We hire out machinery to councils, roadside contractors and solar parks, and they keep asking us to mow banks where nobody should stand.
We want a radio-controlled tracked mower with an enclosed body, 300 a year, for hirers who are new to it and treat it roughly.

1. It cuts a strip 700 mm wide. The height of cut is set by radio, from 20 to 180 mm.
2. It travels at 5 km/h on the level. It works on banks of up to 45 degrees, mostly along them, with climbs of a minute or two, and stays put when the hirer lets go.
3. It fits our trailer bays at any height of cut: 1,200 mm wide, 1,150 mm long, 650 mm high.
4. It weighs no more than 220 kg, for our loading ramps.
5. It uses the petrol engine that our depots stock: 452 cc, 9.2 kW, 24 V starter, vertical shaft 25.4 mm across and 80 mm long. The engine's foot has a 125 mm spigot and four M10 holes on a 200 mm circle.
6. A tank lasts an hour of hard mowing.
7. Hidden stones and stumps are met daily. They must not wreck the cutter, or be thrown at bystanders.
8. A stop button on the machine, or a lost radio signal, stops travel, height adjustment and engine.
9. Daily engine checks need no tools. One fitter with hand tools can change the wearing parts and any dented side panel.
10. It is hosed down after each hire.
11. It costs us no more than €9,500.
12. The maker is a sheet-metal and welding shop. It has no stamping press, and all tooling for this machine must stay under €20,000.

---

**What the bank asks**

1. **Load cases.** My tally of the pieces comes to an estimated 230 kg. I size with 238, which leaves 8 kg for fuel, oil and cables. On 45 degrees the slope pulls with 238 x 9.81 x sin 45 = 1,650 N. With rolling drag at a tenth of the load on the ground, and a sprocket pitch radius of 92 mm, each track needs about 83 N m. The second case is a drop off a kerb, with three times the weight, 7 kN, on one track. The third is a blade that hits a stump.

**Engine, cutter and drive**

2. **The engine sits on the deck and turns the cutter directly.** An engine on the chassis would need a cutter spindle with its own bearings, and a belt that follows 160 mm of lift. The price limit decides against that. In return, the lift carries about 80 kg.

3. **The tracks are driven electrically.** Hydrostatic drive would need a pump, valves, hoses and servos, all of which hirers can damage. Instead a belt drives a 2,500 W generator, which charges two 12 V batteries. Each track has an 800 W brushless gearmotor.
   - Rated: 2.12 N m x 25 x 0.9 = 48 N m at 144 rpm. Nine teeth of 64 mm pitch make that 5 km/h.
   - Peak: 110 N m against the 83 N m needed. A 45 degree climb is therefore for minutes only; the rated torque is enough for about 21 degrees.
   - Holding: the 8 N m brake gives 8 x 25 = 200 N m at the sprocket, against 76 N m.

4. **The sprocket is raised.** At the rear ground wheel, the gearmotor would stand where the deck's tail travels. At 283 mm up it clears the deck. The price is a wrap of only 67 degrees, so one or two teeth carry the pull.

**Fitting 700 mm of cut between two tracks**

5. **The width is a chain of small gaps.** From the middle: 350 mm of blade, 6 gap, 3 skirt, 3 gap, 4 side plate, 19 gap and 160 track make 545 mm, or 1,090 mm overall. Wider tracks would fit the trailer, but the mass is already over. On 718 mm between end axles, these press the ground with about 10 kPa.

6. **The frame is two deep side plates joined across.** They are 4 mm S235. Two S355 tubes a side, 60 x 40 x 3, carry each folded track beam. With the kerb under the front wheel, 538 mm ahead of the rear tube, the front tube takes 7 kN x 538 / 350 = 10.8 kN. At 99 mm that bends it with 1,070 N m, about 160 MPa. The deck leaves no room for a cross member in the middle, so a sill on each side leads the tracks' twist back to a rear beam. The plates reach 11 mm below the deck's top at the lowest cut, so the deck can't catch under them.

7. **One cast wheel serves all six places.** It is spoked aluminium, 168 mm across, on two sealed 6204 bearings. Six iron ones would weigh 8.9 kg more, and the kerb's 7 kN shears the 8 mm web by only about 9 MPa at the hub. The side push on a bank also bends the web; that stress has to be worked out. How fast grit wears the treads is to be tested. Sand-casting patterns suit the tooling limit; fabricated wheels would load the welders with 1,800 a year. The sprocket is ductile iron, cast with its teeth.

**Raising 80 kg and keeping it level**

8. **Four equal cranks carry the deck.** A deck hinged at one end would tilt as it rises. The front cranks are welded to a cross shaft, and tie rods move the rear pair. Two self-locking 1,500 N actuators push levers on the shaft.
   - Highest cut: 80 x 9.81 x 0.2 = 157 N m needed, 2 x 1,500 x 0.108 = 324 N m available.
   - Lowest cut: 92 N m needed, 248 N m available.
   - Travel: 98 mm of a 100 mm stroke.

   Slots in the levers let the deck ride up over a hump.

**Stones and stumps**

9. **The blades swing.** Two blades of 450 HB wear steel pivot 260 mm from the axis and fold back when they hit. At 2,600 rpm the tips run at 0.35 x 272 = 95 m/s. Fixed blades would pass the blow to the crankshaft.

10. **The deck closes low.** The skirts end 9 mm under the blades. At the front, 38 chains let growth in, with a folded baffle behind them; at the rear hangs a rubber flap. There is no discharge chute, since a chute would also let stones out.

**Heat, fuel and electrics in one body**

11. **A bulkhead parts the engine from the drivers and controls.** The batteries stand in the nose, where they keep it down on a climb. The tail pipe moves with the deck, so it runs through a tunnel in the rear bay. The tank is polyethylene and holds about 5.2 L. A weighted pick-up follows the fuel on slopes.

12. **The stop circuit fails safe.** The button cuts the coils of the main contactor, the brakes and the lift relays, earths the ignition and shuts the fuel valve. The receiver has a fail-safe output for a lost signal. A watchdog relay on the control board is in series with the button. The program holds it in with steady pulses; if the program hangs, the pulses end, the relay drops out and everything stops.

13. **Cables.** Battery and generator leads are 16 mm2, with 125 A fuses. Leads pass the bulkhead in grommets. Those to the engine hang in a slack arch, so that the deck can move.

14. **The body is 1.5 mm sheet.** Hood, walls and rear cover are one welded shell. Shoulders, grilles and rear door are screwed on, because hirers dent them first. Behind the door's slots, six welded hoods turn a hose's jet down, and five 8 mm holes drain the tray. The lid opens to about 102 degrees after two toggle latches, without tools.

**Making**

- Sheet and plate pieces are laser-cut, and bent where needed; this needs no tools made for the machine. Tabs in slots place the deck's lugs and the gearbox plates' gussets for welding.
- Frame tubes are sawn. Chassis, deck, shell, rear door and lid are powder coated after welding.
- Axles, cutter hub and pulleys are turned and zinc plated.
- Wheels and sprockets are sand cast, then machined at hubs, bores and the wheels' treads.
- The tank is rotationally moulded, since its tool costs less than a blow mould.
- Bought: engine, gearmotors, generator, tracks, actuators, batteries, drivers, bearings, switches, latches and fasteners.

**Assembly and service**

1. Weld and coat the chassis; fit wheels, gearmotors and sprockets.
2. Fit lift shaft, cranks, tie rods and batteries.
3. Build the engine on its plate, bolt that to the deck, lower the chassis over it and pin the deck from inside.
4. Add generator, belt, cutter, tank, tail pipe, actuators and electrics.
5. Lower the shell; fit door, lid and side panels; lever on the tracks and tension them.

Blades come off from below, with one bolt each. The belt is reached through a hatch under the deck once the cutter is off.

**Check against the brief**

1. Cut of 700 mm, 20 to 180 mm high: met on the level and along the bank. On a 45 degree climb the deck's own weight swings it up in the lever slots, by about 20 mm at the lowest cut. Springs must hold the levers against the actuators' pins there; their force has to be worked out, and humps will then lift the deck less easily. The blade tips have only 6 mm beside them, and the deck 3 mm, so packed grass will rub. If tests show that it hinders deck or blades, skirts, side plates and tracks must move outward; the bay leaves 55 mm a side.
2. 5 km/h on the level: met by calculation. 45 degrees: the peak torque is enough. Tipping, track grip, tooth jump, the engine's oil supply, and the heat in motors, drivers and main fuse on a climb are to be tested. At full speed each motor then takes 38 x 83 / 48 = 66 A from a driver rated at 50 A, and both take 131 A through the 125 A main fuse, so larger drivers, and a larger fuse with thicker leads, must be chosen first. Holding torque: met.
3. Trailer bay: met, at 1,090 mm wide, 570 mm high and about 1,030 mm long with the deck fully down, its longest state.
4. Mass: missed, at an estimated 230 kg against 220, before fuel, oil and cables; with 8 kg for these it is 238. The aluminium wheels already save 8.9 kg, at a higher price. At least 18 kg more must come out: the body goes from steel to aluminium, which costs more too. In the same thickness it would be only a third as stiff, so the thickness has to be worked out, and a new tally must show whether that is enough.
5. Engine interface: met, with a 125.4 mm hole for the spigot, four 11 mm holes on a 200 mm circle, and 25.4 mm bores for the 80 mm shaft.
6. An hour a tank: to be tested. At full power I expect about 4 L/h, so 1.3 hours.
7. Stones and stumps: to be tested. At the highest cut the deck passes only a few millimetres under the cross tube, so it can hardly ride up there. The lift shaft leaves only about 9 mm. Both must sit higher over the deck; by how much has to be worked out.
8. Stops: met by the circuit for the button. For a lost signal they depend on the control board's program, which is to be tested. If that program hangs, the watchdog relay stops everything; this is to be tested too. The cutter has no brake and runs down with the engine; its time is to be tested.
9. Service: met for engine checks, blades, belt, shoulders and grilles. Whether one fitter can change a track is to be tested. Missed for the lower side walls and rear corners: they are welded in, so a dent there, or in the nose, means a new shell. The walls and rear sides must be screwed on like the shoulders; the shell's stiffness without those welds has to be worked out.
10. Hosing down: to be tested. Control box and drivers are sealed; contactor, bus bar, starter solenoid, control fuse, receiver, main switch and the stop button's contacts sit behind a slotted door. A jet through the slots would strike all seven, so the hoods turn it down to the tray's drains. Round their feet and ends the cooling air keeps about 5,300 mm2 a row, against 6,100 in the slots. Gearmotors, actuators, generator and battery fuses also stand behind open slots or grilles; their makers must be asked how well they are sealed.
11. Price: not costed; bought parts, material and the shop's hours at 300 a year must be summed against €9,500 before release. Direct cutter drive, one wheel casting and flat pieces shared by both sides serve it.
12. Tooling: not costed; casting patterns, tank mould and welding fixtures must likewise be priced against €20,000. Laser-cut sheet, sand casting and rotational moulding serve it; nothing needs a stamping press.

**Open points**

The model that follows doesn't have these yet:
- Release waits for: lighter body, removable side panels, deck springs, higher cross tube and lift shaft, larger drivers, larger main fuse with thicker leads.

design.py (build123d, millimetres) builds the pieces and their assembly, and ends with product, the parts list, where each made piece names the folder of its shop programs. Its other words: bodies: what moves as one, the first standing still; joins: how the copies of a body hold; joints: a tree, each at 0 in the pose drawn; stops: copies that meet at the end of a range; loops: pins that close a linkage; couples: gears, screws, belts and cables; followers: pushed along until they touch; rolls: how it runs on the floor; cables: drawn only; order: each copy with the way it comes from, and how far; show: about six seconds of the product at work; along: threaded on before the wire is fixed; yearly: how many are made in a year; spec: the ratings, loads, sizes and flows of such a product; drives: what moves each axis. Part 1 of 5:

FILE: design.py
"""Radio-controlled tracked mower, 700 mm cut. The front faces -y; the machine's left is +x."""

from functools import cache
from math import acos, asin, atan, atan2, cos, degrees, hypot, pi, radians, sin, sqrt, tan

from build123d import *


SIDES = (1, -1)  # left, right: the order of all paired copies
SKIN = 1.5  # body sheet; every bend has an inner radius of one thickness unless it is named
SEAM_GAP = 0.05  # root gap of a welded corner
TAB_L, TAB_PLAY = 16, 0.3  # tabs in laser-cut slots place the lugs and gussets for welding

# Tracks and running gear
TRACK_X, TRACK_W = 465, 160
TRACK_PITCH, TRACK_LINKS, SPROCKET_TEETH = 64, 33, 9
WHEEL_R, BAND_T, LUG_H = 84, 16, 15
LUG_STAGGER, LUG_BASE, LUG_TOP = 24, 25, 12
LUG_WAVE = ((17, 0), (36, 3), (57, 22), (80, 26))  # from the track's middle, and how far the lug trails there
SIPE_XS, SIPE_W, SIPE_DEPTH = (31, 43, 55, 67), 1, 2
GUIDE_X, GUIDE_W, GUIDE_H = 19, 14, 30
POCKET_W, POCKET_MOUTH, POCKET_FLOOR = 17, 27, 18  # for the sprocket's teeth; the wheels run on the lands beside them
AXLE_Z = WHEEL_R + BAND_T + LUG_H
FRONT_AXLE_Y, MID_AXLE_Y, REAR_AXLE_Y = -368, 0, 350
SPROCKET_Y, SPROCKET_Z = 212, 283
WHEEL_W, WHEEL_HUB_D, WHEEL_HUB_W, WHEEL_RIM, WHEEL_WEB = 34, 64, 52, 9, 8
SPOKES, SPOKE_HOLE_D, SPOKE_CIRCLE_R, CAST_DRAFT = 5, 26, 53, 2
BEARING_BORE, BEARING_D, BEARING_W, BEARING_RING_D = 20, 47, 14, 28.6  # 6204
BEARING_SEAT_D, BEARING_SHOULDER_D, SPACER_BORE = 46.98, 41, 20.5  # seat N7: the outer ring turns
AXLE_SEAT_D, AXLE_COLLAR_D, AXLE_THREAD, AXLE_THREAD_DEPTH = 19.98, 26, 10, 20  # the inner rings stand still and slide on
SPROCKET_W, SPROCKET_HUB_D, SPROCKET_HUB_W, SPROCKET_WEB = WHEEL_W, 52, 40, 10
TOOTH_H, TOOTH_W, TOOTH_ROOT, TOOTH_TIP, TOOTH_COVE = 11, 12, 22, 13, 2  # flanks of 16 degrees: steep enough for friction to keep the track on
DRIVE_SHAFT_D, DRIVE_KEY_W, DRIVE_KEY_H, DRIVE_KEYWAY = 25, 8, 7, 15.8  # DIN 6885 key 8 x 7
BEAM_W, BEAM_T, BEAM_TOP, BEAM_BOTTOM, BEAM_SLOT_W = 110, 4, 163, 92, 46
AXLE_L = BEAM_W - 2 * BEAM_T
TENSION_SLOT = (-12, 45)  # travel of the front axle
YOKE_W, YOKE_BACK, TENSION_T, TENSION_LUG_Y, TENSION_Z, TENSION_SCREW_L = 88, 102, 12, -206, 180, 90
YOKE_ARM_R, YOKE_TOP = 21, BEAM_TOP - BEAM_T - 0.3 - AXLE_Z

# Gearmotors
GEARBOX_X, GEARBOX_PLATE_T, GEARBOX_PILOT_D, GEARBOX_BOLT_R = 420, 8, 60, 50
GEARBOX_NOSE_R, GEARBOX_NOSE_L, GEAR_CASE_R, GEAR_CASE_L, GEAR_CASE_OFFSET = 66, 46, 85, 29, 53
GEARBOX_LEAN, GEAR_RATIO = 37, 25
MOTOR_OFFSET, MOTOR_R, MOTOR_L, BRAKE_R, BRAKE_L = 75, 55, 130, 51.5, 43
GUSSET_YS, GUSSET_TAB_X, GUSSET_TAB_Z = (145, 254), 22, 26

# Chassis
FRAME_X, FRAME_T, FRAME_FLANGE_X, RAIL_Z = 366, 4, 336, 303
FRAME_INSIDE = FRAME_X - FRAME_T
FRAME_BOTTOM, FRAME_NOTCH, SOCKET_WAY = 100, (90, 289, 205), 32
DECK_GUIDE_Z, DECK_GUIDE_YS = 75, (-262, 60)  # the side plates reach below the deck's top at the lowest cut, so it can't catch under them
TUBE, TUBE_WALL, BOX, BOX_WALL = 30, 2, 40, 3  # light and heavy square tube
OUTRIGGER_W, OUTRIGGER_YS, OUTRIGGER_Z = 60, (-180, 170), 128
OUTRIGGER_L = TRACK_X + BEAM_W / 2 - BEAM_T - FRAME_X
REAR_BEAM_Y, SILL_Z = 400, OUTRIGGER_Z + BOX  # the sills carry the tracks' twist back to the rear beam
SILL_ENDS, SILL_MITRE, POST_L = (OUTRIGGER_YS[0] - OUTRIGGER_W / 2, REAR_BEAM_Y), 35, 99  # the mitre clears the track
POST_DRAIN_D, POST_DRAIN_AT = 10, 9  # from the foot: lets out the water that the track drops in
SILL_CAP, CORNER_REACH, CORNER_LAP = (37, 45), 60, 20  # caps and gussets close the frame's rear corners
TRAY_T, TRAY_Z, BULKHEAD_Y, BULKHEAD_TOP, BULKHEAD_KNEE, TRAY_LIP_Z = 2, 262, 308, 516, 400, 228
TUNNEL_W, TUNNEL_TOP = 84, 410  # the tail pipe rises and falls in it
CROSS_TUBE_Y, CROSS_TUBE_Z = -360, 275
BRACKET_W, BRACKET_H, BRACKET_OUT, BRACKET_T = 52, 34, 15, 3
FRONT_BRACKET, REAR_BRACKET = (-362, 266), (420, 325)

# Lift
PIVOT_Y, PIVOT_Z, PIVOT_SPAN = -312, 268, 272
ARM_L, TIE_ARM_L, LEVER_L, LEVER_LEAD = 200, 80, 112, 15  # the levers lean 15 degrees ahead of the tie arms
LEVER_FLOAT = 28  # slots in the levers let the deck ride 30 up over a hump
CUT_HEIGHT, CUT_LOWEST, CUT_HIGHEST = 75, 20, 180
ARM_DROP = 107
ARM_ANGLE = degrees(asin(ARM_DROP / ARM_L))
LIFT_SHAFT_D, LIFT_SHAFT_END, CRANK_X, CRANK_T, LINK_T = 25, 352.5, 316, 12, 8
BOSS_D, BOSS_OUT, BOSS_SPIGOT_D, BOSS_L, BUSH_SEAT_D = 36, 5, 24, 17, 14  # seat H7
PAD_D, PAD_T, PAD_SPIGOT_D, HUB_L, HUB_SEAT_D = 30, 16, 20, 37.6, 18  # seat H7
ACTUATOR_X, ACTUATOR_SHUT, ACTUATOR_TUBE, ACTUATOR_EYE, FORK_GAP, FORK_HOLE = 278, 234, 186, 20, 23, 8.3
ANCHOR, ANCHOR_TUBE_Y, ANCHOR_TUBE_END = (-7, 368), 68, 357
DECK_PIN_L, SHIMS_T, LUG_SLOT = 16, 3, 6  # shims on the left place the deck; right lugs and rear slots take up the welding's errors
LUG_X = CRANK_X - CRANK_T / 2 - SHIMS_T - 1.5 - LINK_T / 2
FRONT_LUG, REAR_LUG, LUG_TAB_YS = (-140, 20), (-135, 18), (-115, -16)  # from the pin
TIE_X = CRANK_X + CRANK_T / 2 + 1.5 + LINK_T / 2

# Deck and cutter
DECK_T, DECK_Z, DECK_X, SKIRT_BOTTOM = 3, 141, 359, 66  # skirts and rear lip reach 9 under the blades
APRON_Y, APRON_Z, APRON_X, APRON_FOOT_Y, APRON_LIP = -485, 157, 349, -340, 36
BAFFLE_T, BAFFLE_Y, BAFFLE_BOTTOM, BAFFLE_HEEL_Y = 2, -460, 96, -378  # its edge stays above the cut
DRAIN_W, DRAIN_REACH = 10, 15  # a notch at each end of that edge lets out the rain from the apron's holes
RIB_T, RIB_W, RIB_H = 2, 50, 28
HATCH_T, HATCH_RS, HATCH_LAP = 2, (68, 64), 20  # under the belt
CUTTER_Y, CUT_D = -32, 700  # a chain that is bent round the baffle ends 10 short of the blades
DECK_WIDEST = (-200, CUTTER_Y + 96)
DECK_REAR_Y, DECK_REAR_X = CUTTER_Y + 363, 205
CHAINS, CHAIN_PITCH, CHAIN_Y, CHAIN_LINKS = 38, 17.4, -469, 4
CHAIN_WIRE, CHAIN_LINK_L, CHAIN_LINK_W, CHAIN_ROD_D = 3, 26, 14, 6
CHAIN_CARRIER_Z, CHAIN_CARRIER_X, CHAIN_ROD_Z, APRON_SCREW_XS, APRON_SCREW_Z = 120, 345, 130.5, (-337, 0, 337), 134
APRON_HOLE_XS, APRON_VENT_XS, APRON_VENT_Y = (-255, -85, 85, 255), (231, 259, 328), -405
APRON_PLATE_Y, APRON_PLATE, APRON_PLATE_SPAN = -393, (112, 22), 88
FLAP_T, FLAP_X, FLAP_BOTTOM, FLAP_SCREW_XS, FLAP_SCREW_Z = 4, 198, 55, (-180, -60, 60, 180), 118
BLADE_PIVOT_R, BLADE_W, BLADE_T, BLADE_BEVEL, BLADE_BUSH_D = 260, 50, 4, 30, 22
CARRIER_Z, CARRIER_T, CARRIER_W, CARRIER_BOLT_R = 80, 6, 130, 34
CRANK_D, CRANK_L, CRANK_KEY, CRANK_KEYWAY = 25.4, 80, 6.35, 15.7  # 1 inch crankshaft with a 1/4 inch key
CUTTER_HUB_D, CUTTER_HUB_L, CUTTER_FLANGE_D, CUTTER_FLANGE_T, CUTTER_HUB_COVE = 46, 60, 92, 10, 2
ENGINE_Z, ENGINE_PILOT_D, ENGINE_BOLT_R = 177, 125, 100
PLATE_T, PLATE_X, PLATE_Y, PLATE_FOOT, PLATE_BOLT_XS = 5, (-130, 260), (-220, 125), 42, (-112, 225)
PULLEY_W, ENGINE_PULLEY_D, GENERATOR_PULLEY_D = 23, 112, 90  # datum diameters
GROOVE_DATUM_W, BELT_PITCH_H, GROOVE_DEPTH, GROOVE_ANGLE = 14, 4.2, 15, 34  # ISO 4183 groove for section B, up to 190 across
BELT_W, BELT_H = GROOVE_DATUM_W + 2 * BELT_PITCH_H * tan(radians(GROOVE_ANGLE / 2)), 11
PULLEY_Z = CARRIER_Z + CARRIER_T + CUTTER_HUB_L
GENERATOR_AT, GENERATOR_R, GENERATOR_H, GENERATOR_EAR_Y, GENERATOR_EAR_T = (178, -124.5), 60, 115, 72, 18  # from the cutter axis
GENERATOR_SLIDE, REGULATOR_R, REGULATOR_H = (-30, 15), 48, 36  # inward to slip the belt on, outward to take it up
BELT_LUG_X, BELT_LUG_W, DRAW_BOLT_Z, DRAW_BOLT_L = 77, 28, 12, 45  # from the generator's axis and foot
GENERATOR_SHAFT_D, GENERATOR_KEY, GENERATOR_KEYWAY, GENERATOR_RECESS = 17, 5, 10.8, (30, 6)  # DIN 6885 key 5 x 5
SERVO_AT, SERVO_TOP, THROTTLE_ARM, THROTTLE_SPAN, THROTTLE_LINK_T = (150, -65), 32, 25, 60, 5  # from the engine's foot: ahead and to the left
PIPE_X, PIPE_Z, PIPE_YS, PIPE_D, PIPE_WALL, PIPE_LAP = 110, 270, (125, 470), 28, 1.5, 25  # the tail pipe
PIPE_SLIT_W, PIPE_SLIT_L = 2, 22  # lets the clamp close the pipe on the muffler's outlet, which covers the slit
PIPE_STAY_Y, PIPE_STAY_W, PIPE_STAY_FOOT, PIPE_STAY_SPAN, PIPE_SLEEVE = 268, 70, 30, 52, (27, 36, 160)  # the sleeve is stretched on
CLIP_AT, CLIP_D, CLIP_REACH = (-135, 215), 18, 18  # holds the deck's four leads
TANK_AT, TANK_W, TANK_L, TANK_H, TANK_R, TANK_WALL = (-190, -79), 100, 290, 202, 10, 3
TANK_NECK_X, TANK_NECK_D, TANK_NECK_H, TANK_MOUTH_D, TANK_OUTLET, TANK_OUTLET_D = 15, 44, 18, 36, (26, 42), 10
PICK_UP_Z, CLUNK_Y, CLUNK_Z, CLUNK_D, CLUNK_L = 60, -92, 11.2, 16, 28  # the clunk slides to the tank's low end on its soft hose
STRAP_X, STRAP_W, STRAP_FOOT, STRAP_SINK = -25, 20, 28, 3
TANK_PAD, TANK_LIFT = (70, 40, 5), 3.5  # the strap squeezes the foam by 30%

# Body: corners of the left half, on the outer face
SHOULDER_X, SHOULDER_Z, SIDE_LEAN, SHOULDER_INSIDE = 341, 540, 0.21, 268
SHOULDER_FRONT, SHOULDER_REAR, SHOULDER_TAIL = -187, 252, (365, 497)
SHOULDER_TIP, SHOULDER_HEEL_Z = (-354, 471), 363
WINDOW = ((-204, 462), (-92, 497), (246, 485))
WINDOW_REAR_Y = 268
SHOULDER_SCREW_X, SHOULDER_SCREW_YS = 326, (-52, 165)
GRILLE_SCREWS, LEG_SCREWS = ((78, 503), (-185, 483), (280, 394)), ((-268, 476), (342, 383), (348, 456))
SPARE_SCREW, SIDE_PLUG, SIDE_PLUG_HOLE = (408, 392), (452, 424), 16
GRILLE_CELL, GRILLE_WEB = 18, 3
NOSE_TOP, NOSE_FOOT = Vector(172, -476, 436), Vector(145, -465, 276)
LEDGE_LIP, CHEEK_FOOT = 30, Vector(352, -327, RAIL_Z)
HOOD_CORNER, WING_CORNER, WING_PEAK_X = Vector(148, -294, 508), Vector(340, -190, 539.5), 248
CHEEK_SLOTS, CHEEK_SLOT_PITCH, CHEEK_SLOT_W, CHEEK_SLOT_L = 7, 24.3, 11, 119
WALL_END_Y, WALL_FLANGE_X, SHELL_BOLT_X, SHELL_BOLT_YS = 88, 340, 347, (-150, 15)
REAR_PROFILE = ((250, 520), (400, 520), (462, 474), (485, SHOULDER_HEEL_Z), (485, 215))
REAR_SIDE_Y, REAR_FOOT_Z, FOOT_SCREW = 294, 255, (455, 236)
DOOR_TOP, DRIP_Y, DOOR_TAB, DOOR_TAB_W, REAR_SCREW_XS, REAR_SCREW_Z = 469.5, 465.5, (372, 404), 24, (-330, 0, 330), 243
VENT_XS, VENT_ZS, VENT_W, VENT_L = (*range(-300, -20, 20), *range(190, 330, 20)), (310, 420), 6, 50  # in the door
SLOT_HOOD, SLOT_HOOD_XS = (150, 66, 9), (-245.1, -94.9, 250)  # behind those slots: width, height and depth
TRAY_DRAIN_XS, TRAY_DRAIN_Y, TRAY_DRAIN_D = (-300, -172, -40, 190, 320), 473, 8
TOP_RAIL_X, CABLE_TIE_YS, CABLE_TIE_HOLE = (290, 336), (-130, 40, 210), 5.5
LID_FRONT, LID_FLOOR_Z, LID_VALLEY_X, LID_RIM_X, LID_EDGE_X, LID_REAR_Y = -285, 511, 168, 247, 265, 243
COVER_FRONT, COVER_REAR, COVER_FOOT_Y = Vector(116, -210, 555), Vector(182, LID_REAR_Y, 568), -249
COVER_HOLE_D, COVER_HOLE_PITCH, COVER_ROW_PITCH, COVER_ROWS, COVER_FIRST_ROW = 10.5, 19.6, 17.4, 22, 40
COVER_FIELD = (79, 134)  # half width of the field of holes, front and rear
FLANK_SLOTS, FLANK_SLOT_PITCH, FLANK_SLOT_W = 21, 20.8, 7
BLUE_TOP, BLUE_FOOT, BLUE_TAIL = Vector(109, -211, 553), Vector(98, -250, LID_FLOOR_Z), Vector(160, -195, LID_FLOOR_Z)
BLUE_SLOTS, BLUE_SLOT_PITCH, BLUE_SLOT_W, BLUE_SLOT_L = 4, 37.5, 11, 42
HINGE_X, HINGE_Y, HINGE_Z, HINGE_L, HINGE_KNUCKLE, HINGE_LEAF_T = 85, -289.5, 511, 40, 7.6, 4.5
HINGE_HOLES, HINGE_REACH = (-12, 12), 12
LATCH_X, LATCH_Y, LATCH_REACH, LATCH_TAB_Y = 256, 270, 46, 292
LATCH_SEAT_X, LATCH_SEAT_T, LATCH_SEAT_LEG = 205, 3, 22
LATCH_PIVOT_Z, BAIL_PIVOT, LATCH_HOLES, CATCH_HOLES = 9, (-14, 10.2), ((-28, -12.5), (-28, 12.5)), (-19, -9.5)
BUFFER_X, BUFFER_D, BUFFER_H = 252, 20, 10  # screwed up to the lid, and locked
STAY_X, STAY_Y, STAY_ZS, STAY_L, STAY_W, STAY_TAIL, STAY_PEG = 248, -60, (480, 514), 195, 18, 25, 6
STAY_PIN_L, STAY_LUG_T, STAY_LUG_W, STAY_HOLE = 10, 3, 60, 6.2
STOP_AT, BEACON_AT, BEACON_D, BEACON_H, PANEL_HOLE = (-143, 335), (-42, 335), 62, 40, 22.3
SWITCH_X, AERIAL_X, SWITCH_Y = -30, -88, 440  # on the rear slope

# Batteries in the nose, where they keep it down on a climb
BATTERY, BATTERY_AT, BATTERY_BOLT_XS, BATTERY_BOLT_Z = (181, 77, 167), (94, -346.5), (-188, 0, 188), 370
SHELF_T, SHELF_X, SHELF_LIP, BATTERY_BAR_W = 2, (-244, 204), 25, 25
FUSES_AT, FUSES_SPAN = (-221, 395), 84

# Electrics in the rear tray
DRIVER_AT, DRIVER_SPAN = (245, 425), 156
FLOOR_UNIT_XS, FLOOR_UNIT_Y, FLOOR_UNIT_SPAN = (-330, -268, -205, -140, -70), 425, 68
BOARD_W, BOARD_H, BOARD_T, BOARD_HOLE_INSET = 150, 100, 1.6, 5
CASE_AT, CASE, CASE_WALL, CASE_BOSS, CASE_LID_T, CASE_SPAN, CASE_SCREW_INSET = (-50, 375), (180, 130, 44), 3, 9, 4, 198, 7
GROMMETS, GROMMET_HOLE = ((245, 343), (-245, 343), (-300, 290), (-318, 492)), 30
BOARD_ROW_Y, BOARD_PLUG_PITCH = 41, 14.5  # two rows of plugs, each from the machine's left to its right
BOARD_ROWS = (("left lift", "left brake", "servo", "solenoid", None, "contactor", "ignition", "right brake", "right lift"), ("left driver", "supply", None, "beacon", None, "stop", None, "right driver", "receiver"))
BOARD_LEADS, BOARD_LEAD_RISE = {"left lift": 5, "right lift": 5, "ignition": 5, "receiver": 3, "supply": 3}, 18  # the others are 4 across

# Where cables plug into the bought units: the socket's mouth, the way it faces, and its diameter
SOCKET_L = 8
MOTOR_PORTS = {"phases": ((71, 0, -100), (1, 0, 0), 16), "hall": ((71, 0, -118), (1, 0, 0), 10)}
BRAKE_PORT = ((57.5, 0, -155), (1, 0, 0), 8)
ACTUATOR_PORT = ((-38, 0, 4), (0, 0, -1), 10)
SERVO_PORT = ((10.3, -22, -20), (1, 0, 0), 6)
REGULATOR_PORTS = {pole: ((k * 10, -REGULATOR_R - 6, GENERATOR_H + REGULATOR_H / 2), (0, -1, 0), 10) for pole, k in (("+", 1), ("-", -1))}
ENGINE_PORTS = {"starter": ((-120, -78, 100), (0, 1, 0), 8), "earth": ((-112, 8, 62), (0, 1, 0), 10), "generator": ((80, -76, 85), (0, -1, 0), 10), "ignition": ((-111, 8, 80), (0, 1, 0), 8), "fuel": ((-128, 160, 100), (0, -1, 0), 6)}
BATTERY_PORTS = {pole: ((k * 69, 32, BATTERY[2] + 5), (0, 1, 0), 12) for pole, k in (("+", -1), ("-", 1))}
FUSES_PORTS = {name: ((x, y, 34), (0, 0, 1), 8) for name, x, y in (("in", 0, 20), ("main", 10, -20), ("charge", -10, -20))}
DRIVER_PORTS = {"+": ((49, -45, 22), (1, 0, 0), 10), "-": ((49, 45, 22), (1, 0, 0), 10), "signal": ((49, 0, 12), (1, 0, 0), 10), "phases": ((-47, 0, 32), (-1, 0, 0), 16), "hall": ((-47, 40, 26), (-1, 0, 0), 10)}
RECEIVER_PORTS = {"signal": ((0, 12, 22), (0, 0, 1), 8), "aerial": ((0, -12, 22), (0, 0, 1), 7)}
CONTACTOR_PORTS = {"in": ((14, 0, 70), (0, 0, 1), 8), "out": ((-14, 0, 70), (0, 0, 1), 8), "coil": ((20, -31, 52), (0, -1, 0), 8)}
SOLENOID_PORTS = {"in": ((13, 0, 68), (0, 0, 1), 8), "out": ((-13, 0, 68), (0, 0, 1), 8), "coil": ((14, -21, 52), (0, -1, 0), 7)}
FUSE_PORTS = {"in": ((0, 16, 34), (0, 0, 1), 8), "out": ((0, -16, 34), (0, 0, 1), 8)}
BUS_PORTS = [((x, y, 26), (0, 0, 1), 8) for y in (18, 0, -18) for x in (-11, 11)]
SWITCH_PORTS = {"in": ((-5.5, 0, -40), (0, 0, -1), 7), "out": ((5.5, 0, -40), (0, 0, -1), 7)}
STOP_PORT, BEACON_PORT, AERIAL_PORT = ((0, 12, -50), (0, 0, -1), 8), ((0, 0, -22), (0, 0, -1), 8), ((0, 0, -20), (0, 0, -1), 7)

# Fasteners, by thread
PITCH = {3: 0.5, 4: 0.7, 5: 0.8, 6: 1, 8: 1.25, 10: 1.5, 12: 1.75}
CLEARANCE = {3: 3.4, 4: 4.5, 5: 5.5, 6: 6.6, 8: 9, 10: 11, 12: 13.5}
HEXAGON = {3: (5.5, 2, 2.4), 5: (8, 3.5, 4.7), 6: (10, 4, 5.2), 8: (13, 5.3, 6.8), 10: (16, 6.4, 8.4), 12: (18, 7.5, 10.8)}  # across flats, head, nut
BUTTON = {3: (5.7, 1.65, 2), 4: (7.6, 2.2, 2.5), 5: (9.5, 2.75, 3), 6: (10.5, 3.3, 4)}  # head, height, key
LOCK_NUT_H = {3: 4, 5: 6.2, 6: 7, 10: 11.4}
CLINCH = {4: (5.4, 7.9, 2), 5: (6.4, 8.7, 2), 6: (8.7, 11, 4)}  # hole, body, height
SHOULDER_SCREW = {4: (3, 7, 3, 7), 6: (5, 10, 4.5, 9.5), 8: (6, 13, 5.5, 11), 10: (8, 16, 7, 13), 12: (10, 18, 8, 16), 16: (12, 24, 10, 18)}  # by shoulder: thread, head, its height, thread length

UP = (Align.CENTER, Align.CENTER, Align.MIN)


# Helpers: places


def seat(origin, z_dir, x_dir=None):
    """The place at origin whose z points along z_dir."""
    return Plane(origin=origin, x_dir=x_dir, z_dir=z_dir).location


def across(side, x, y, z, turn=0):
    """A place on one side of the machine whose z points outward; its x is turned from rearward toward upward."""
    return seat((side * x, y, z), (side, 0, 0), (0, cos(radians(turn)), sin(radians(turn))))


def behind(place, grip):
    """The far face of what a screw at this place passes through."""
    return place * Location((0, 0, -grip), (180, 0, 0))


def sided(point, side=-1):
    return Vector(side * point.X, point.Y, point.Z)


def opposite(corners):
    return [sided(Vector(c)) for c in corners]


def whole(corners):
    """A facet that crosses the middle, from its left half."""
    return [*map(Vector, corners), *opposite(corners[::-1])]


def through(a, b, c, outward):
    """The plane of three corners, with its origin at the first and its x toward the second."""
    normal = (b - a).cross(c - a)
    return Plane(a, b - a, normal if normal.dot(Vector(outward)) > 0 else -normal)


def meet(*planes):
    """The point that three planes share."""
    (a, b, c), (p, q, r) = [n.z_dir for n in planes], [n.z_dir.dot(n.origin) for n in planes]
    return (b.cross(c) * p + c.cross(a) * q + a.cross(b) * r) / a.dot(b.cross(c))


def on(plane, x=None, y=None, z=None):
    """The point of a plane that has the two given coordinates."""
    cuts = [Plane(Vector(way) * v, z_dir=way) for v, way in ((x, (1, 0, 0)), (y, (0, 1, 0)), (z, (0, 0, 1))) if v is not None]
    return meet(plane, *cuts)


def local(plane, point):
    p = plane.to_local_coords(Vector(point))
    return p.X, p.Y


def swung(along, up):
    """A point of a bell crank as it stands, from its pivot: (y, z)."""
    a = radians(ARM_ANGLE)
    return along * cos(a) + up * sin(a), up * cos(a) - along * sin(a)


# Helpers: sheet metal


def rim(loop):
    return list(zip(loop, loop[1:] + loop[:1]))


def facet_normal(loop):
    return sum((a.cross(b) for a, b in rim(loop)), Vector()).normalized()


def folded(facets, t, outward, seams=(), lands=(), rounds=(), radius=None):
    """Sheet of thickness t under its outer facets, the first of which faces outward. Two facets that share an edge are
    joined by a bend. An edge shared with one of seams is an open corner for a weld, and a free edge that lies in one of
    the planes lands stands on it. rounds: (corner, radius) pairs."""
    radius = radius or t
    loops = [[Vector(c) for c in facet] for facet in (*facets, *seams)]
    if facet_normal(loops[0]).dot(Vector(outward)) < 0:
        loops[0].reverse()
    for k in range(1, len(loops)):
        if any(edge in rim(earlier) for earlier in loops[:k] for edge in rim(loops[k])):
            loops[k].reverse()
    solids, bends = [], {}
    for i, loop in enumerate(loops[: len(facets)]):
        n, edges = facet_normal(loop), []
        for a, b in rim(loop):
            along = (b - a).normalized()
            inward, back, bend = n.cross(along), 0, None
            j = next((j for j, other in enumerate(loops) if (b, a) in rim(other)), None)
            if j is not None:
                beyond = facet_normal(loops[j])
                angle, convex = acos(n.dot(beyond)), beyond.dot(inward) < 0
                if j < len(facets):
                    back, bend = (radius + t * convex) * tan(angle / 2), (j, angle, convex)
                else:
                    back = t * convex * tan(angle / 2) + SEAM_GAP
            else:
                for land in lands:
                    if inward.dot(land.z_dir) > 1e-3 and all(abs((p - land.origin).dot(land.z_dir)) < 1e-3 for p in (a, b)):
                        back = max(0, t * n.dot(land.z_dir)) / inward.dot(land.z_dir) + SEAM_GAP
            edges.append((a, along, inward, back, bend))
        corners, starts, ends = [], [], []
        for (_, along0, in0, back0, bend0), (a, along, in1, back, bend) in zip(edges[-1:] + edges, edges):
            if along0.cross(along).length > 1e-4:
                c = in0.dot(in1)
                step = [a + (in0 * (back0 - c * back) + in1 * (back - c * back0)) / (1 - c * c)]
            elif bend or bend0:  # a relief beside a flange that ends inside the edge
                wide, deep = along * (1.5 * t), in1 * (max(back, back0) + t)
                step = [a - wide, a - wide + deep, a + deep, a + in1 * back] if bend else [a + in1 * back0, a + deep, a + wide + deep, a + wide]
            else:
                step = [a + in1 * back0, a + in1 * back]
            corners += step
            ends.append(step[0])
            starts.append(step[-1])
        face = Face(Wire.make_polygon(corners))
        for corner, r in rounds:
            if Vector(corner) in loop:
                face = face.fillet_2d(r, [face.vertices().sort_by_distance(Vector(corner))[0]])
        solids.append(Solid.extrude(face, -n * t))
        for (_, along, _, _, bend), start, end in zip(edges, starts, ends[1:] + ends[:1]):
            if bend:
                bends.setdefault(frozenset((i, bend[0])), []).append((start, end, along, n, *bend[1:]))
    for (start, end, along, n, angle, convex), (far_end, far_start, *_) in bends.values():
        a = start + along * max(0, (far_start - start).dot(along))
        b = end + along * min(0, (far_end - end).dot(along))
        axis = Axis(a - n * (radius + t), along) if convex else Axis(a + n * radius, -along)
        solids.append(Solid.revolve(Face(Wire.make_polygon([a, b, b - n * t, a - n * t])), degrees(angle), axis))
    return solids[0].fuse(*solids[1:], tol=1e-4).clean() if solids[1:] else solids[0]


def strip(profile, x0, x1):
    """Facets of a section that is bent from a (y, z) profile and runs from x0 to x1."""
    return [[(x0, *a), (x1, *a), (x1, *b), (x0, *b)] for a, b in zip(profile, profile[1:])]


def pierce(places, d, depth=8):
    """Cutters for round holes along the z of each place."""
    return [place * Solid.make_cylinder(d / 2, 2 * depth, Plane.XY.offset(-depth)) for place in places]


def link_outline(*eyes):
    """The outline round two eyes, each (x, y, radius)."""
    (x0, y0, r0), (x1, y1, r1) = eyes
    way, spread = atan2(y1 - y0, x1 - x0), acos((r0 - r1) / hypot(x1 - x0, y1 - y0))
    at = lambda x, y, r, a: Vector(x + r * cos(way + a), y + r * sin(way + a))
    first, second = [at(x0, y0, r0, a) for a in (spread, pi, -spread)], [at(x1, y1, r1, a) for a in (-spread, 0, spread)]
    return Face(Wire([Edge.make_three_point_arc(*first), Edge.make_line(first[2], second[0]), Edge.make_three_point_arc(*second), Edge.make_line(second[2], first[0])]))


def turned(profile):
    """A solid of revolution about z from (radius, z) corners."""
    return Solid.revolve(Face(Wire.make_polygon([(r, 0, z) for r, z in profile])), 360, Axis.Z)


def bent_pipe(d, radius, *corners):
    """A round bar along straight runs with rounded corners."""
    path = Wire(FilletPolyline(*corners, radius=radius, mode=Mode.PRIVATE).edges())
    return Solid.sweep(Face(Wire.make_circle(d / 2, Plane(path @ 0, z_dir=path % 0))), path)


def rim_edge(part, d, z):
    """The level circle of this diameter at this height."""
    return [e for e in part.edges().filter_by(GeomType.CIRCLE) if abs(2 * e.radius - d) < 1e-4 and abs(e.arc_center.Z - z) < 1e-4]


def sleeve_profile(bore, d, length, edge=0.5):
    return [(bore / 2 + edge, 0), (d / 2 - edge, 0), (d / 2, edge), (d / 2, length - edge), (d / 2 - edge, length), (bore / 2 + edge, length), (bore / 2, length - edge), (bore / 2, edge)]


def tapped_hole(d, depth):
    """Cutter for a blind thread from z = 0 downward, with its drill's run-out."""
    core, drilled = (d - PITCH[d]) / 2, depth + 3 * PITCH[d]
    return turned([(0, 0), (d / 2, 0), (d / 2, -depth), (core, -depth), (core, -drilled), (0, -drilled - 0.6 * core)])


# The body's planes and facets

SIDE = Plane((SHOULDER_X, 0, SHOULDER_Z), (0, 1, 0), (1, 0, SIDE_LEAN))
UNDER_SIDE = SIDE.offset(-SKIN)
HOOD = through(NOSE_TOP, sided(NOSE_TOP), HOOD_CORNER, (0, 0, 1))
WING = through(NOSE_TOP, HOOD_CORNER, WING_CORNER, (0, 0, 1))
NOSE = through(NOSE_TOP, sided(NOSE_TOP), NOSE_FOOT, (0, -1, 0))
CHEEK = through(NOSE_FOOT, CHEEK_FOOT, NOSE_TOP, (1, -1, 0))
LEDGE = through(NOSE_FOOT, sided(NOSE_FOOT), CHEEK_FOOT, (0, 0, 1))
CHEEK_TOP = meet(WING, CHEEK, UNDER_SIDE)


def sill_z(y):
    """Height of the line on which the shoulder and the grille end."""
    return SHOULDER_TIP[1] + (y - SHOULDER_TIP[0]) * (SHOULDER_HEEL_Z - SHOULDER_TIP[1]) / (SHOULDER_TAIL[0] - SHOULDER_TIP[0])


def side_seat(side, y, z):
    return seat(sided(on(SIDE, y=y, z=z), side), sided(SIDE.z_dir, side))


WALL_REAR_TOP = on(UNDER_SIDE, y=WALL_END_Y, z=sill_z(WALL_END_Y))
WALL = through(CHEEK_TOP, WALL_REAR_TOP, CHEEK_FOOT, (1, 0, 0))
LEDGE_FRONT = Vector(FRAME_X, NOSE_FOOT.Y, NOSE_FOOT.Z)
HOOD_FACET = whole([NOSE_TOP, HOOD_CORNER])
WING_FACET = [NOSE_TOP, HOOD_CORNER, on(WING, x=WING_PEAK_X, y=WING_CORNER.Y), meet(WING, UNDER_SIDE, Plane.XZ.offset(-WING_CORNER.Y)), CHEEK_TOP]
NOSE_FACET = whole([NOSE_TOP, NOSE_FOOT, LEDGE_FRONT, on(NOSE, x=FRAME_X, z=NOSE_FOOT.Z - LEDGE_LIP)])
LEDGE_FACET = [NOSE_FOOT, LEDGE_FRONT, Vector(FRAME_X, CHEEK_FOOT.Y, RAIL_Z), CHEEK_FOOT]
CHEEK_FACET = [NOSE_FOOT, CHEEK_FOOT, CHEEK_TOP, NOSE_TOP]
WALL_FLANGE = [on(WALL, y=y, z=RAIL_Z) for y in (-295, 36)]
WALL_TAB = [meet(WALL, UNDER_SIDE, Plane.XZ.offset(-y)) for y in (-240, -310)]
WALL_FACET = [CHEEK_TOP, CHEEK_FOOT, *WALL_FLANGE, on(WALL, y=WALL_END_Y, z=RAIL_Z), WALL_REAR_TOP, *WALL_TAB]

REAR_TOP_Z, (REAR_Y, REAR_BOTTOM) = REAR_PROFILE[0][1], REAR_PROFILE[-1]
TUNNEL_XS = (PIPE_X - TUNNEL_W / 2, PIPE_X + TUNNEL_W / 2)
REAR_SLOPE, REAR_BACK = (through(Vector(0, *a), Vector(1, *a), Vector(0, *b), (0, 1, 1)) for a, b in zip(REAR_PROFILE[1:3], REAR_PROFILE[2:]))
REAR_EDGE = [on(UNDER_SIDE, y=y, z=z) for y, z in REAR_PROFILE[:-1]]
REAR_SEAM = [on(UNDER_SIDE, y=REAR_SIDE_Y, z=REAR_TOP_Z), REAR_EDGE[1], meet(UNDER_SIDE, REAR_SLOPE, REAR_BACK.offset(-SKIN))]
DRIP_CORNER, REAR_TOP_FACET = meet(UNDER_SIDE, REAR_SLOPE, Plane.XZ.offset(-DRIP_Y)), whole([REAR_EDGE[0], *REAR_SEAM[:2]])
REAR_KNEE = [Vector(REAR_EDGE[3].X, y, SHOULDER_HEEL_Z) for y in (REAR_SIDE_Y, on(REAR_BACK.offset(-SKIN), x=0, z=SHOULDER_HEEL_Z).Y)]
REAR_ANKLE, REAR_SOLE = ([Vector(FRAME_X + SKIN, p.Y, z) for p in REAR_KNEE] for z in (REAR_FOOT_Z, REAR_BOTTOM))
DOOR_TAB_ROOT = [meet(UNDER_SIDE, REAR_BACK.offset(-SKIN), Plane.XY.offset(z)) for z in DOOR_TAB[::-1]]
REAR_SIDE_FACETS = [[*REAR_SEAM, *DOOR_TAB_ROOT, *REAR_KNEE[::-1]], [*REAR_KNEE, *REAR_ANKLE[::-1]], [*REAR_ANKLE, *REAR_SOLE[::-1]]]
REAR_LOWER_SIDE = through(*REAR_KNEE, REAR_ANKLE[1], (1, 0, 0))

FLOOR = Plane.XY.offset(LID_FLOOR_Z)
SLOPE = through(Vector(LID_VALLEY_X, 0, LID_FLOOR_Z), Vector(LID_VALLEY_X, 1, LID_FLOOR_Z), Vector(LID_RIM_X, 0, SHOULDER_Z), (0, 0, 1))
COVER_FOOT = on(SLOPE, x=LID_VALLEY_X + 2.5, y=COVER_FOOT_Y)
FLANK = through(COVER_FRONT, COVER_REAR, COVER_FOOT, (1, 0, 1))
COVER_HEEL = meet(FLANK, SLOPE, Plane.XZ.offset(-LID_REAR_Y))
COVER_TOP = Plane((0, COVER_FRONT.Y, COVER_FRONT.Z), (1, 0, 0), through(COVER_FRONT, sided(COVER_FRONT), COVER_REAR, (0, 0, 1)).z_dir)

# Where the body's screws and fittings sit

SHOULDER_TOP_SEATS = [Pos(s * SHOULDER_SCREW_X, y, SHOULDER_Z) for s in SIDES for y in SHOULDER_SCREW_YS]
GRILLE_SEATS = [side_seat(s, *p) for s in SIDES for p in GRILLE_SCREWS]
LEG_SEATS = [side_seat(s, *p) for s in SIDES for p in LEG_SCREWS]
SPARE_SEATS, SIDE_PLUG_PLACE = [side_seat(s, *SPARE_SCREW) * Pos(0, 0, -SKIN) for s in SIDES], side_seat(-1, *SIDE_PLUG) * Pos(0, 0, -SKIN)
SHELL_SEATS = [Pos(s * SHELL_BOLT_X, y, RAIL_Z + SKIN) for s in SIDES for y in SHELL_BOLT_YS]
REAR_SEATS = [seat((x, REAR_Y, REAR_SCREW_Z), (0, 1, 0)) for x in REAR_SCREW_XS]
FOOT_SEATS = [across(s, FRAME_X + SKIN, *FOOT_SCREW) for s in SIDES]
DOOR_SCREW = meet(UNDER_SIDE.offset(10 - DOOR_TAB_W), REAR_BACK, Plane.XY.offset(sum(DOOR_TAB) / 2))
DOOR_SEATS = [seat(sided(DOOR_SCREW, s), REAR_BACK.z_dir) for s in SIDES]
SLOT_HOODS = [seat((x, REAR_Y - SKIN, VENT_ZS[0]), (0, 1, 0), (-1, 0, 0)) for x in SLOT_HOOD_XS]
SLOT_HOODS += [seat(on(REAR_BACK.offset(-SKIN), x=x, z=VENT_ZS[1]), REAR_BACK.z_dir, (-1, 0, 0)) for x in SLOT_HOOD_XS]
HOOD_LEAF = on(HOOD, x=0, y=HINGE_Y - HINGE_REACH)
HOOD_HINGE_SEATS = [seat(HOOD_LEAF + Vector(s * HINGE_X + x, 0, 0), HOOD.z_dir) for s in SIDES for x in HINGE_HOLES]
LID_HINGE_SEATS = [Pos(s * HINGE_X + x, HINGE_Y + HINGE_REACH, LID_FLOOR_Z) for s in SIDES for x in HINGE_HOLES]
BLUE_SEATS = [seat((s * 55, BLUE_FOOT.Y + 28, LID_FLOOR_Z - SKIN), (0, 0, -1)) for s in SIDES]
LATCH_PLACES = [seat((s * LATCH_X, LATCH_Y, SHOULDER_Z), (0, 0, 1), (s, 0, 0)) for s in SIDES]
CATCH_PLACES = [place * Pos(LATCH_REACH, 0, 0) for place in LATCH_PLACES]
LATCH_SEATS = [place * Pos(x, y, SKIN) for place in LATCH_PLACES for x, y in LATCH_HOLES]
CATCH_SEATS = [place * Pos(x, 0, SKIN) for place in CATCH_PLACES for x in CATCH_HOLES]
BUFFER_SEATS = [Pos(s * BUFFER_X, LATCH_Y, REAR_TOP_Z) for s in SIDES]
STOP_PLACE, BEACON_PLACE = Pos(*STOP_AT, REAR_TOP_Z), Pos(*BEACON_AT, REAR_TOP_Z)
SWITCH_PLACE, AERIAL_PLACE = (seat(on(REAR_SLOPE, x=x, y=SWITCH_Y), REAR_SLOPE.z_dir, (1, 0, 0)) for x in (SWITCH_X, AERIAL_X))
CHEEK_PLACES = [CHEEK.offset(-SKIN / 2).location, seat(sided(CHEEK.offset(-SKIN / 2).origin), -sided(CHEEK.z_dir), sided(CHEEK.x_dir))]
GRILLE = UNDER_SIDE.offset(-SKIN / 2)
GRILLE_PLACES = [GRILLE.location, seat(sided(GRILLE.origin), -sided(GRILLE.z_dir), GRILLE.x_dir)]
GEAR_CASE_AT = (SPROCKET_Y - GEAR_CASE_OFFSET * sin(radians(GEARBOX_LEAN)), SPROCKET_Z + GEAR_CASE_OFFSET * cos(radians(GEARBOX_LEAN)))


def mirrored(left):
    with BuildPart() as right:
        add(mirror(left, Plane.YZ, mode=Mode.PRIVATE))
    return right.part


# Shell: MIG-welded from the inside and ground flush; door, shoulders and grilles are screwed to it


def make_hood_top():
    with BuildPart() as hood:
        add(folded([HOOD_FACET, WING_FACET, opposite(WING_FACET)], SKIN, (0, 0, 1), [NOSE_FACET, CHEEK_FACET, opposite(CHEEK_FACET)]))
        add(pierce(HOOD_HINGE_SEATS, CLEARANCE[4]), mode=Mode.SUBTRACT)
    return hood.part


def make_hood_nose():
    with BuildPart() as nose:
        add(folded([NOSE_FACET, LEDGE_FACET, opposite(LEDGE_FACET)], SKIN, (0, -1, 0), [HOOD_FACET, CHEEK_FACET, opposite(CHEEK_FACET)]))
    return nose.part


def make_hood_cheek():
    """Flat, so one piece serves both sides."""
    middle = CHEEK.offset(-SKIN / 2)
    first, lean = on(CHEEK, x=189, z=361.5), NOSE_TOP - NOSE_FOOT
    row = (on(CHEEK, x=311.5, z=386.5) - first).normalized() * CHEEK_SLOT_PITCH
    with BuildPart() as cheek:
        add(middle.location.inverse() * folded([CHEEK_FACET], SKIN, CHEEK.z_dir, [NOSE_FACET, WING_FACET, LEDGE_FACET, WALL_FACET]))
        with BuildSketch():
            with Locations(*[local(middle, first + row * k) for k in range(CHEEK_SLOTS)]):
                SlotOverall(CHEEK_SLOT_L, CHEEK_SLOT_W, rotation=degrees(atan2(lean.dot(middle.y_dir), lean.dot(middle.x_dir))))
        extrude(amount=SKIN, both=True, mode=Mode.SUBTRACT)
    return cheek.part


@cache
def make_left_wall():
    flange = [*WALL_FLANGE, *(Vector(WALL_FLANGE_X, p.Y, RAIL_Z) for p in WALL_FLANGE[::-1])]
    tab = [*WALL_TAB, *(meet(WING.offset(-3), UNDER_SIDE, Plane.XZ.offset(-p.Y)) for p in WALL_TAB[::-1])]
    with BuildPart() as wall:
        add(folded([WALL_FACET, flange, tab], SKIN, (1, 0, 0), [CHEEK_FACET], rounds=[(CHEEK_TOP, 5)]))
        add(pierce(SHELL_SEATS[:2], CLEARANCE[6]), mode=Mode.SUBTRACT)
        add(pierce(LEG_SEATS[:1], CLINCH[5][0]), mode=Mode.SUBTRACT)
    return wall.part


def make_right_wall():
    return mirrored(make_left_wall())


@cache
def make_left_top_rail():
    """Ties the hood to the rear cover and carries the shoulder; the battery's leads are tied to its lip"""
    (inner, outer), top, front, rear = TOP_RAIL_X, SHOULDER_Z - SKIN, WING_CORNER.Y + 10, SHOULDER_REAR + 12
    edge = [(inner, front, top), (inner, rear, top)]
    root = [on(WING.offset(-SKIN), x=x, z=top) for x in (outer, inner + 8)]
    lap = [*root, *(on(WING.offset(-SKIN), x=p.X, y=p.Y - 20) for p in root[::-1])]
    with BuildPart() as rail:
        add(folded([[*edge, (outer, rear, top), *root, (inner + 8, front, top)], [*edge, (inner, rear, REAR_TOP_Z), (inner, front, REAR_TOP_Z)], lap], SKIN, (0, 0, 1)))
        add(pierce(SHOULDER_TOP_SEATS[:2], CLINCH[6][0]), mode=Mode.SUBTRACT)
        add(pierce([across(1, inner, y, REAR_TOP_Z + 6) for y in CABLE_TIE_YS], CABLE_TIE_HOLE, 4), mode=Mode.SUBTRACT)
    return rail.part


def make_right_top_rail():
    return mirrored(make_left_top_rail())


def make_rear_cover():
    side = [*REAR_SEAM[:2], DRIP_CORNER]
    with BuildPart() as cover:
        add(folded([REAR_TOP_FACET, whole(side[1:])], SKIN, (0, 0, 1), [side, opposite(side)]))
        add(pierce([STOP_PLACE, BEACON_PLACE, SWITCH_PLACE], PANEL_HOLE), mode=Mode.SUBTRACT)
        add(pierce([AERIAL_PLACE], 12.3), mode=Mode.SUBTRACT)
        add(pierce(BUFFER_SEATS, CLINCH[6][0]), mode=Mode.SUBTRACT)
    return cover.part


def make_rear_door():
    """Tucks under the cover's drip edge and lets the tail pipe out; cooling air enters its lower slots and leaves by the upper ones"""
    top, knee = meet(UNDER_SIDE, REAR_BACK, Plane.XY.offset(DOOR_TOP)), REAR_EDGE[3]
    lower = [Vector(p[0].X, REAR_Y, p[0].Z) for p in (REAR_ANKLE, REAR_SOLE)]
    jambs, lintel = ([on(REAR_BACK, x=x, z=z) for x in TUNNEL_XS] for z in (knee.Z, TUNNEL_TOP))
    flaps = [[*side, Vector(jamb.X, REAR_Y, REAR_BOTTOM), jamb] for side, jamb in zip((opposite([knee, *lower]), [knee, *lower]), jambs)]
    faces = (Plane.XZ.offset(-REAR_Y), REAR_BACK)
    with BuildPart() as door:
        add(folded([flaps[0], [top, knee, jambs[1], *lintel[::-1], jambs[0], *opposite([knee, top])], flaps[1]], SKIN, (0, 1, 0), rounds=[(p, 5) for p in lintel]))
        with BuildSketch(*[Plane(on(face, x=0, z=z), (1, 0, 0), face.z_dir) for face, z in zip(faces, VENT_ZS)]):
            with Locations(*[(x, 0) for x in VENT_XS]):
                SlotOverall(VENT_L, VENT_W, rotation=90)
        extrude(amount=2 * SKIN, both=True, mode=Mode.SUBTRACT)
        add(pierce(REAR_SEATS + DOOR_SEATS, CLEARANCE[6]), mode=Mode.SUBTRACT)
    return door.part


def make_slot_hood():
    """Turns a hose's jet down to the tray's drains; the cooling air passes round its foot and ends"""
    w, h, deep = SLOT_HOOD
    top, apron = strip([(h / 2, 0), (h / 2, -deep), (-h / 2, -deep)], -w / 2, w / 2)
    with BuildPart() as hood:
        add(folded([apron, top], SKIN, (0, 0, -1), rounds=[(p, 4) for p in apron[2:]]))
    return hood.part


@cache
def make_left_rear_side():
    inward = (DOOR_TAB_ROOT[1] - DOOR_TAB_ROOT[0]).cross(REAR_BACK.z_dir).normalized()
    tab = [*DOOR_TAB_ROOT, *(p - inward * DOOR_TAB_W for p in DOOR_TAB_ROOT[::-1])]
    with BuildPart() as side:
        add(folded([*REAR_SIDE_FACETS, tab], SKIN, (1, 0, 0), [REAR_TOP_FACET, whole(REAR_SEAM[1:])], rounds=[(p, 4) for p in tab[2:]]))
        add(pierce(LEG_SEATS[1:3] + SPARE_SEATS[:1], CLINCH[5][0]), mode=Mode.SUBTRACT)
        add(pierce(DOOR_SEATS[:1], CLINCH[6][0], 4), mode=Mode.SUBTRACT)
        add(pierce(FOOT_SEATS[:1], CLEARANCE[6]), mode=Mode.SUBTRACT)
    return side.part


def make_right_rear_side():
    with BuildPart() as side:
        add(mirrored(make_left_rear_side()))
        add(pierce([SIDE_PLUG_PLACE], SIDE_PLUG_HOLE, 4), mode=Mode.SUBTRACT)
    return side.part


@cache
def make_left_shoulder():
    crease = [Vector(SHOULDER_X, y, SHOULDER_Z) for y in (SHOULDER_FRONT, SHOULDER_REAR)]
    inner = [Vector(SHOULDER_INSIDE, p.Y, SHOULDER_Z) for p in crease]
    tab = [(x, y, SHOULDER_Z) for x, y in ((320, SHOULDER_REAR), (320, LATCH_TAB_Y - 8), (275, LATCH_TAB_Y - 8), (275, SHOULDER_REAR))]
    frame = [SHOULDER_TAIL, (SHOULDER_TAIL[0], SHOULDER_HEEL_Z), (WINDOW_REAR_Y, sill_z(WINDOW_REAR_Y)), *WINDOW[::-1], (WINDOW[0][0], sill_z(WINDOW[0][0])), SHOULDER_TIP]
    flank = [*crease, *(on(SIDE, y=y, z=z) for y, z in frame)]
    lip = [*inner, *(p - Vector(0, 0, 12) for p in inner[::-1])]
    with BuildPart() as shoulder:
        add(folded([[*crease, *tab, *inner[::-1]], flank, lip], SKIN, (0, 0, 1), rounds=[(tab[1], 4), (tab[2], 4), (flank[3], 5), (flank[4], 3), (flank[5], 6), (flank[-1], 1.5)]))
        add(pierce(SHOULDER_TOP_SEATS[:2], CLEARANCE[6]), mode=Mode.SUBTRACT)
        add(pierce(GRILLE_SEATS[:3] + LEG_SEATS[:3], CLEARANCE[5]), mode=Mode.SUBTRACT)
        add(pierce(CATCH_SEATS[:2], CLINCH[4][0]), mode=Mode.SUBTRACT)
    return shoulder.part


def make_right_shoulder():
    return mirrored(make_left_shoulder())

def make_side_grille():
    """Flat, with an arch over the gear case; one piece serves both sides."""
    flat = lambda y, z: local(GRILLE, on(GRILLE, y=y, z=z))
    front, rear = WALL_TAB[0].Y + 4, REAR_SIDE_Y - 2
    outline = [flat(*p) for p in ((front, sill_z(front) + 2), (rear, sill_z(rear) + 2), (rear, 515), (-150, 515), (front, 488))]
    screws = [local(GRILLE, place.position) for place in GRILLE_SEATS[:3]]
    arch, pitch = flat(*GEAR_CASE_AT), GRILLE_CELL + GRILLE_WEB
    with BuildSketch() as field:
        Polygon(*outline, align=None)
        offset(amount=-5, kind=Kind.INTERSECTION)
        with Locations(arch):
            Circle(GEAR_CASE_R + 13, mode=Mode.SUBTRACT)
        with Locations(*screws):
            Circle(9, mode=Mode.SUBTRACT)
    cell, room = RegularPolygon(GRILLE_CELL / 2, 6, major_radius=False, rotation=30).face(), field.face()
    places = [Pos(front + (k + row % 2 / 2) * pitch, -36 - row * pitch * cos(pi / 6)) for row in range(8) for k in range(26)]
    cells = [face.outer_wire() for place in places if room.distance_to(place.position) < 2 for face in (place * cell & room).faces() if face.area > 90]
    with BuildSketch() as blank:
        Polygon(*outline, align=None)
        with Locations(arch):
            Circle(GEAR_CASE_R + 7, mode=Mode.SUBTRACT)
        with Locations(*screws):
            Circle(CLINCH[5][0] / 2, mode=Mode.SUBTRACT)
    with BuildPart() as grille:
        add(Solid.extrude(Pos(0, 0, -SKIN / 2) * Face(blank.face().outer_wire(), [*blank.face().inner_wires(), *cells]), (0, 0, SKIN)), clean=False)
    return grille.part


# Lid


def make_lid_surround():
    valley = [Vector(LID_VALLEY_X, y, LID_FLOOR_Z) for y in (-265, -150)]
    crest = [Vector(LID_RIM_X, y, SHOULDER_Z) for y in (-184, LID_REAR_Y)]
    floor = whole([(HOOD_CORNER.X, LID_FRONT, LID_FLOOR_Z), *valley, (150, -150, LID_FLOOR_Z), (120, -200, LID_FLOOR_Z)])
    slope = [*valley, on(SLOPE, x=COVER_HEEL.X - 10, y=LID_REAR_Y), *crest[::-1]]
    ledge = [*crest, *((LID_EDGE_X, p.Y, SHOULDER_Z) for p in crest[::-1])]
    with BuildPart() as surround:
        add(folded([floor, slope, ledge, opposite(slope), opposite(ledge)], SKIN, (0, 0, 1)))
        add(pierce(LID_HINGE_SEATS + BLUE_SEATS, CLEARANCE[4]), mode=Mode.SUBTRACT)
    return surround.part


@cache
def make_left_latch_seat():
    """An angle under the latch; its leg is welded across the rear edge of the lid's surround."""
    root = LID_REAR_Y + SEAM_GAP
    top, leg = strip([(LATCH_TAB_Y, SHOULDER_Z), (root, SHOULDER_Z), (root, SHOULDER_Z - LATCH_SEAT_LEG)], LATCH_SEAT_X, LID_EDGE_X)
    with BuildPart() as angle:
        add(folded([top, leg], LATCH_SEAT_T, (0, 0, 1), rounds=[(p, 4) for p in top[:2] + leg[2:]]))
        add(pierce(LATCH_SEATS[:2], CLINCH[4][0]), mode=Mode.SUBTRACT)
    return angle.part


def make_right_latch_seat():
    return mirrored(make_left_latch_seat())


def make_stay_lug():
    """Under the lid's ledge"""
    top = SHOULDER_Z - SKIN - STAY_ZS[1]
    with BuildPart() as lug:
        with BuildSketch(Plane.YZ) as outline:
            Polygon(*[(k * y, z) for k, way in zip(SIDES, SIDES) for y, z in ((10, -10), (STAY_LUG_W / 2, top - 6), (STAY_LUG_W / 2, top))[::way]], align=None)
            fillet(outline.vertices().group_by(Axis.Y)[0], 6)
            Circle(STAY_HOLE / 2, mode=Mode.SUBTRACT)
        extrude(amount=STAY_LUG_T / 2, both=True)
    return lug.part


def make_stay_bracket():
    """A Z that reaches from the top rail's lip under the shoulder; the pin's hole lies at the origin"""
    reach, step, top = TOP_RAIL_X[0] - STAY_X - STAY_PIN_L / 2 - STAY_LUG_T, 20, SHOULDER_Z - 5 - STAY_ZS[0]
    legs = strip([(0, -11), (0, step), (reach, step), (reach, top)], -STAY_LUG_W / 2, STAY_LUG_W / 2)
    with BuildPart() as bracket:
        add(folded([legs[1], legs[0], legs[2]], STAY_LUG_T, (0, 0, 1), rounds=[(p, 8) for p in legs[0][:2]]))
        add(pierce([seat((0, 0, 0), (0, 1, 0))], STAY_HOLE), mode=Mode.SUBTRACT)
    return bracket.part


def cover_holes():
    """The tapering field of staggered holes, in the plane of the cover's top."""
    for row in range(COVER_ROWS):
        reach = COVER_FIELD[0] + (COVER_FIELD[1] - COVER_FIELD[0]) * row / (COVER_ROWS - 1)
        for k in range(-8, 8):
            x = (k + row % 2 / 2) * COVER_HOLE_PITCH
            if abs(x) <= reach:
                yield x, COVER_FIRST_ROW + row * COVER_ROW_PITCH


def flank_slots():
    """Slots of the left flank: square to the crease."""
    (x0, y0), (x1, y1) = local(FLANK, COVER_FOOT), local(FLANK, COVER_HEEL)
    for k in range(FLANK_SLOTS):
        x = 5 + k * FLANK_SLOT_PITCH
        deep = y0 + (y1 - y0) * (x - x0) / (x1 - x0)
        yield FLANK.location * Location((x, 0.49 * deep, -4), 90) * Solid.extrude(SlotOverall(abs(deep) * 0.68, FLANK_SLOT_W, mode=Mode.PRIVATE).face(), (0, 0, 8))


def make_engine_cover():
    flank = [COVER_FRONT, COVER_REAR, COVER_HEEL, COVER_FOOT]
    root = COVER_REAR - Vector(8, 0, 0)
    back = whole([root, Vector(COVER_HEEL.X - 10, LID_REAR_Y, COVER_HEEL.Z + 1), Vector(COVER_HEEL.X - 26, LID_REAR_Y, REAR_TOP_Z + 4)])
    slots = list(flank_slots())
    slots += [slot.mirror(Plane.YZ) for slot in slots]
    with BuildPart() as cover:
        add(folded([whole([COVER_FRONT, COVER_REAR, root]), flank, opposite(flank), back], SKIN, (0, 0, 1), lands=[SLOPE, Plane(sided(SLOPE.origin), z_dir=sided(SLOPE.z_dir))]))
        add(slots, mode=Mode.SUBTRACT, clean=False)
        add(pierce([COVER_TOP.location * Pos(x, y) for x, y in cover_holes()], COVER_HOLE_D, 3), mode=Mode.SUBTRACT, clean=False)
    return cover.part


def make_cover_nose():
    front = through((BLUE_TOP + BLUE_FOOT) / 2, sided(BLUE_TOP + BLUE_FOOT) / 2, BLUE_TOP, (0, -1, 0))
    cheek = [BLUE_TOP, BLUE_FOOT, BLUE_TAIL]
    foot = whole([BLUE_FOOT, BLUE_FOOT + Vector(-8, 40, 0)])
    with BuildPart() as nose:
        add(folded([whole([BLUE_TOP, BLUE_FOOT]), cheek, opposite(cheek), foot], SKIN, (0, -1, 0), lands=[FLOOR]))
        with BuildSketch(Plane(Vector(0, front.origin.Y, front.origin.Z), (1, 0, 0), front.z_dir)):
            with Locations((0, 2)), GridLocations(BLUE_SLOT_PITCH, 0, BLUE_SLOTS, 1):
                SlotOverall(BLUE_SLOT_L, BLUE_SLOT_W, rotation=90)
        extrude(amount=-SKIN, mode=Mode.SUBTRACT)
        add(pierce(BLUE_SEATS, CLINCH[4][0], 4), mode=Mode.SUBTRACT)
    return nose.part


# Chassis: MIG-welded, then powder coated

AXLE_YS = (FRONT_AXLE_Y, MID_AXLE_Y, REAR_AXLE_Y)
GEARBOX_BOLTS = [(GEARBOX_BOLT_R * cos(radians(a + GEARBOX_LEAN)), GEARBOX_BOLT_R * sin(radians(a + GEARBOX_LEAN))) for a in (45, 135, 225, 315)]
TRAY_FLOOR = TRAY_Z + TRAY_T
BULKHEAD = lambda x, z, out=0: seat((x, BULKHEAD_Y + TRAY_T + out, z), (0, 1, 0), (-1, 0, 0))
UNIT_FOOT = 3
DRIVER_SEATS = [BULKHEAD(s * DRIVER_AT[0] + k * DRIVER_SPAN / 2, DRIVER_AT[1], UNIT_FOOT) for s in SIDES for k in SIDES]
FLOOR_SEATS = [Pos(x, FLOOR_UNIT_Y + k * FLOOR_UNIT_SPAN / 2, TRAY_FLOOR + UNIT_FOOT) for x in FLOOR_UNIT_XS for k in SIDES]
CASE_PLACE = BULKHEAD(*CASE_AT)
TRAY_SEATS = DRIVER_SEATS + [CASE_PLACE * Pos(k * CASE_SPAN / 2, 0, UNIT_FOOT) for k in SIDES] + FLOOR_SEATS
BOARD_HOLES = [(i * (BOARD_W / 2 - BOARD_HOLE_INSET), j * (BOARD_H / 2 - BOARD_HOLE_INSET)) for i in (1, 0, -1) for j in SIDES]
CASE_HOLES = [(i * (CASE[0] / 2 - CASE_SCREW_INSET), j * (CASE[1] / 2 - CASE_SCREW_INSET)) for i in SIDES for j in SIDES]
BOARD_PLACE = CASE_PLACE * Pos(0, 0, CASE_BOSS)
GROMMET_PLACES = [BULKHEAD(*at) for at in GROMMETS]
